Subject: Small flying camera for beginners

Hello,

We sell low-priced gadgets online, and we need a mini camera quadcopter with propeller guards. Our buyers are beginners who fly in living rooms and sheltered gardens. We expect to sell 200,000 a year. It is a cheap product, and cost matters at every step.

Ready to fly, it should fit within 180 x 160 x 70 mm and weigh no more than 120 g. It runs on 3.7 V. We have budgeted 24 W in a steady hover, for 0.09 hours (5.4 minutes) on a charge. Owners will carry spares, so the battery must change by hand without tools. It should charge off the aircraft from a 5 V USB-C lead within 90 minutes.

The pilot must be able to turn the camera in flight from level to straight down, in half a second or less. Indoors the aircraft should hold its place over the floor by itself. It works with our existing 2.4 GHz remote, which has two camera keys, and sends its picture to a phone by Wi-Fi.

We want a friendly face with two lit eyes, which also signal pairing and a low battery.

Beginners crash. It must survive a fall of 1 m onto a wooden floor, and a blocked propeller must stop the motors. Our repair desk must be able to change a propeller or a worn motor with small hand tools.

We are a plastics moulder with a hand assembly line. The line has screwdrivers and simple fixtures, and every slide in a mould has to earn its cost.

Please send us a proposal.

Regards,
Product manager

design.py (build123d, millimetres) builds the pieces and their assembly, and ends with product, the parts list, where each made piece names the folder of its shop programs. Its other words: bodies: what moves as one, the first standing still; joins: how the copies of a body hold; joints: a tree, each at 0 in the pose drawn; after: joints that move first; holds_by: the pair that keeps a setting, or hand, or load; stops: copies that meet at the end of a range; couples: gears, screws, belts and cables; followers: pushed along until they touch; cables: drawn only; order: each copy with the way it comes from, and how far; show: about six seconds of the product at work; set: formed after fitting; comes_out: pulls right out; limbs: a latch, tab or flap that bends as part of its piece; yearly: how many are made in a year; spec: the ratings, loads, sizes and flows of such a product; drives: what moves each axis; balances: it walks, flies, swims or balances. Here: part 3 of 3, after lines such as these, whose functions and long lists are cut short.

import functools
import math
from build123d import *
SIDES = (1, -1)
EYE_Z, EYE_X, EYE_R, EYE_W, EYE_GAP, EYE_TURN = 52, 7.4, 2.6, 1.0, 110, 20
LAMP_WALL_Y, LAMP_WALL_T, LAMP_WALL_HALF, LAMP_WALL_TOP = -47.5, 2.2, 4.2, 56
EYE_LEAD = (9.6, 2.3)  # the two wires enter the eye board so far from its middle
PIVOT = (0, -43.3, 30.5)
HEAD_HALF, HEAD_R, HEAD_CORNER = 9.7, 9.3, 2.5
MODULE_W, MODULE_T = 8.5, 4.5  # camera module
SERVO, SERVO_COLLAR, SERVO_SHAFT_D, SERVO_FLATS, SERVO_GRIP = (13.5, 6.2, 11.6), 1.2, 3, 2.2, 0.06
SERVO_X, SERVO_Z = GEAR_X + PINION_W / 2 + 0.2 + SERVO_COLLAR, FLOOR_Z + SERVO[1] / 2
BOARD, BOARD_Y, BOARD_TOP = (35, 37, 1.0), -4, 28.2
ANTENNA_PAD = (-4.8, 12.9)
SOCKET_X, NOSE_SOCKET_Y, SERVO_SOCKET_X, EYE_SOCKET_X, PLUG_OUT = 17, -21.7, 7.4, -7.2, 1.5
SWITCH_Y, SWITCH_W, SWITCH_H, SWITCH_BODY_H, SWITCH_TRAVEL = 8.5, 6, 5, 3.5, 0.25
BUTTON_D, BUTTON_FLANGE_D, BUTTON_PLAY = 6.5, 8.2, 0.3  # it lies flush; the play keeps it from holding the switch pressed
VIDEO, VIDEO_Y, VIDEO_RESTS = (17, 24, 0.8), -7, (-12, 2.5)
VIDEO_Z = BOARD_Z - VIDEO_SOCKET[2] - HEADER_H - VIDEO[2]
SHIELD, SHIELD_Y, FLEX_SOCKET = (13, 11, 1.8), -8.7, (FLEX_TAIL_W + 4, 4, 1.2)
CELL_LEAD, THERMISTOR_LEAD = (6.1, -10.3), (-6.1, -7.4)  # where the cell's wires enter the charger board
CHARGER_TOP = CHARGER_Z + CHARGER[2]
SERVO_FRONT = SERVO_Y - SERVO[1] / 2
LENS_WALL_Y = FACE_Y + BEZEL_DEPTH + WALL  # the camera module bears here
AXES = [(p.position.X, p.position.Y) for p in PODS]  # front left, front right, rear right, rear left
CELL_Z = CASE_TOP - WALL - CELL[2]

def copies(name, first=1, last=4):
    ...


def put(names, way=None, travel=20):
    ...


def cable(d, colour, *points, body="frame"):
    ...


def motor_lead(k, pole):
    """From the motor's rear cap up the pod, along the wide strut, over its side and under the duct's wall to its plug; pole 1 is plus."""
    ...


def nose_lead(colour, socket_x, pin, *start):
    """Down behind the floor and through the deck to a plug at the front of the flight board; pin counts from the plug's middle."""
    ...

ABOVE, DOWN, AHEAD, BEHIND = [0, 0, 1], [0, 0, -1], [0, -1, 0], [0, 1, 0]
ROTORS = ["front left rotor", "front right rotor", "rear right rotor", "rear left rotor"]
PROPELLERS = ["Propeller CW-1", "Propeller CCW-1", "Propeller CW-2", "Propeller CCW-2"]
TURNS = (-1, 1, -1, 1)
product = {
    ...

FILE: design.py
    "stops": [
        {"joint": "camera tilt", "at": 0, "between": ["Camera rear shell-1", "Camera barrel-1"]},
        {"joint": "camera tilt", "at": 90, "between": ["Camera rear shell-1", "Camera barrel-1"]},
        {"joint": "battery", "at": 0, "between": ["Battery socket-1", "Battery plug-1"]},
        {"joint": "power button", "at": 0, "between": ["Power button-1", "Belly cover-1"]},
    ],
    # Rotors: direct drive by a winding of 0.69 mN m an ampere and 0.43 ohm
    # A propeller gives 52 g for 2.5 mN m at 33,000 rpm, of which the struts take 5 %. Cell, protection and connector have 25 milliohm, each motor's switch, shunt, plug and leads 45.
    # Hover: 24,200 rpm, 1.35 mN m and 2.1 A a rotor, at 70 % duty.
    # Full throttle: 30,600 rpm, 3.3 A a rotor and 170 g in all on a full cell (4.1 V), 156 g at half charge (3.85 V), 147 g at 3.7 V. The peak, 4.35 A, is that of running up.
    # Tilt: the servo's 12 mN m at stall and 750 degrees a second, through 26 to 38 teeth; the O-rings take 3 mN m and the head's weight 0.2
    "drives": [
        *[{"joint": rotor, "by": [can, shaft], "rated": 0.0014, "peak": 0.003, "speed": 30600 * 6} for rotor, can, shaft in zip(ROTORS, copies("Motor can"), copies("Motor shaft"))],
        {"joint": "camera tilt", "by": ["Servo case-1", "Servo output-1"], "rated": 0.005, "peak": 0.015, "speed": 360},
    ],
    "balances": True,  # it flies

    # Rails
    #   VBAT  3.7 V from the cell through its protection board and the battery connector, whose plug is soldered to the flight board: 6.3 A in the hover, 13.6 A at full throttle, 18.1 A with every drive at its peak
    #   +3V0  3.0 V, 40 mA, from a regulator on the flight board: controller, motion sensor, barometer, radio
    #   VCAM  VBAT through a P-channel switch, 0.55 A: the video module, whose 1.1 W include both cameras, and the tilt servo; it is switched off after two idle minutes on the ground
    #   VBUS  5 V from the USB-C socket in the battery's tail, into its switching charger: 0.75 A to the cell and 0.3 W of heat; a red lamp shows charging, a green one full
    # Each motor hangs between VBAT and an N-channel MOSFET with a flyback diode and a shunt, on its own 26 AWG pair and plug; no brake, no encoder.
    # The controller reads each shunt, holds the motor to 4.35 A, and stops all four when one stays at that limit for 0.3 s, as a blocked rotor does.
    # The video module plugs into the flight board, over the belly's vents; six ground pins lead its heat into the board's planes. The front camera has a flat cable to it.
    # The servo has supply and pulse line on a plug of three poles. The eyes have a plug of two poles and a MOSFET of their own, and blink for pairing and a low cell.
    # The radio hears the remote through a wire aerial of a quarter wave; the video module has its own printed aerial.
    # The power button wakes the controller. The stop button is on the remote: the controller then pulls all four gates low.
    "cables": [
        *[motor_lead(k, pole) for k in range(4) for pole in SIDES],
        *[nose_lead(colour, SERVO_SOCKET_X, pin, ((SERVO_X + SERVO[2] - 2 + pin * 0.7, SERVO_FRONT + SERVO[0], SERVO_Z), BEHIND)) for colour, pin in (("brown", 1), ("red", 0), ("orange", -1))],
        *[nose_lead(colour, EYE_SOCKET_X, s / 2, ((EYE_LEAD[0], LAMP_WALL_Y, EYE_Z + s * EYE_LEAD[1]), BEHIND), ((9.4, -41, 54 + s / 2), BEHIND), ((3 + s / 2, -27, 55.5), (-0.5, 1, 0)))
          for colour, s in (("red", 1), ("black", -1))],
        cable(0.3, "orange", ((0, PIVOT[1] + LENS_WALL_Y + MODULE_T, PIVOT[2] - 2), BEHIND, "camera"), ((0, PIVOT[1] - 4, PIVOT[2] + 4), BEHIND, "camera"), ((0, PIVOT[1] + HEAD_R - 1, PIVOT[2] + 1.2), BEHIND),
              ((0, -29, 33), BEHIND), ((0, -25.8, 28), DOWN), ((0, VIDEO_Y - VIDEO[1] / 2, VIDEO_Z - FLEX_SOCKET[2] / 2), BEHIND)),  # its bows give 4 mm for the tilt and for plugging in
        # The cell's leads go through the charger board as the cell is laid on its pads, and are soldered from below before the lid goes on
        *[cable(1.6, colour, ((s * CELL_LEAD[0], CELL_LEAD[1], CELL_Z + 3), DOWN), ((s * CELL_LEAD[0], CELL_LEAD[1], CHARGER_TOP), DOWN), body="battery") for colour, s in (("red", 1), ("black", -1))],
        cable(0.6, "white", ((THERMISTOR_LEAD[0], THERMISTOR_LEAD[1] - 0.8, CELL_Z + 3), DOWN), ((*THERMISTOR_LEAD, CHARGER_TOP), DOWN), body="battery"),  # the thermistor returns by the cell's minus
        cable(0.6, "black", ((*ANTENNA_PAD, BOARD_TOP), ABOVE), ((ANTENNA_PAD[0] + 1, ANTENNA_PAD[1] + 3, 31), BEHIND), ((-0.5, 26, 31.8), (1, 0, 0)), ((5.6, 22, 32.3), AHEAD), ((5.6, 16, 32.3), AHEAD)),  # the radio's aerial; its end is free and joins nothing
    ],
    "order": [
        put("Frame-1"),
        *[put([can, shaft], ABOVE, 30) for can, shaft in zip(copies("Motor can"), copies("Motor shaft"))],
        put(copies("Motor cap"), ABOVE, 22),
        put(PROPELLERS, ABOVE, 12),
        {"group": "eyes", "steps": [put("Eye panel-1"), put("Light guide-1", BEHIND, 12), put("Eye board-1", BEHIND, 8)]},
        {"group": "body", "steps": [put("Body shell-1"), put("@eyes", AHEAD, 12)]},
        put("@body", ABOVE, 16),
        put(copies("Cover screw", 3, 4), DOWN, 35),
        {"group": "camera", "steps": [
            put("Camera front shell-1"), put(["Camera module-1", "Camera lens-1"], BEHIND), put("Camera rear shell-1", BEHIND, 8),
            put("Friction ring-1", [1, 0, 0], 5), put("Friction ring-2", [-1, 0, 0], 5), put("Camera barrel-1", [1, 0, 0], 8), put("Camera barrel-2", [-1, 0, 0], 8)]},
        put("@camera", AHEAD, 45),
        put("Camera bracket-1", DOWN, 45),
        put(copies("Screw", 1, 2), DOWN),
        {"group": "servo", "steps": [put(["Servo case-1", "Servo output-1"]), put("Tilt pinion-1", [-1, 0, 0], 6)]},
        put("@servo", ABOVE, 22),  # with the head level and the servo at the start of its travel
        put("Front cover-1", [0, -0.45, 1], 30),  # once the leads of servo and eyes hang through the deck
        put(copies("Cover screw", 1, 2), DOWN, 35),
        {"group": "flight board", "steps": [
            put("Flight board-1"), put([*copies("Motor socket"), "Video socket-1", "Servo socket-1", "Eye socket-1"], DOWN, 8), put(["Switch body-1", "Switch plunger-1"], DOWN, 8), put("Battery plug-1", ABOVE, 8)]},
        put("@flight board", DOWN, 45),
        put(copies("Screw", 3, 6), DOWN),
        *[{"put": [f"Motor plug-{k + 1}"], "path": [[math.copysign(5.3, AXES[k][0]), 0, 0], [0, 0, -30]]} for k in range(4)],
        *[{"put": [name], "path": [[0, -3, 0], [0, 0, -30]]} for name in ("Servo plug-1", "Eye plug-1")],
        put("Video module-1", DOWN, 30),  # then the camera's flat cable goes into it
        {"group": "belly", "steps": [put("Belly cover-1"), put(["Power button-1", "Barometer pad-1"], ABOVE, 10)]},
        put("@belly", DOWN, 30),
        put(copies("Screw", 7, 10), DOWN),
        put(["Guard left-1", "Guard right-1"], ABOVE, 30),
        {"group": "cell", "steps": [put("Charger board-1"), put("Battery socket-1", ABOVE, 8), put(copies("Cell pad", 1, 2), ABOVE, 8), put("Cell-1", ABOVE, 10)]},
        {"group": "battery", "steps": [put("Battery lid-1"), put("@cell", ABOVE, 10), put("Battery case-1", ABOVE, 20)]},
        put("@battery", BEHIND, 90),
    ],
    "show": [
        {"move": {"power button": BUTTON_PLAY + SWITCH_TRAVEL}, "seconds": 0.3},
        {"move": {"power button": 0}, "light": True, "seconds": 0.3},
        *[{"move": {"camera tilt": tilt, **{rotor: angle * turn for rotor, turn in zip(ROTORS, TURNS)}}, "seconds": 1.8, "steady": True} for tilt, angle in ((0, 1440), (90, 2880), (15, 4320))],
    ],
    "spec": {"grams": 107, "volts": 3.7, "watts": 24, "run_hours": 0.09},
}
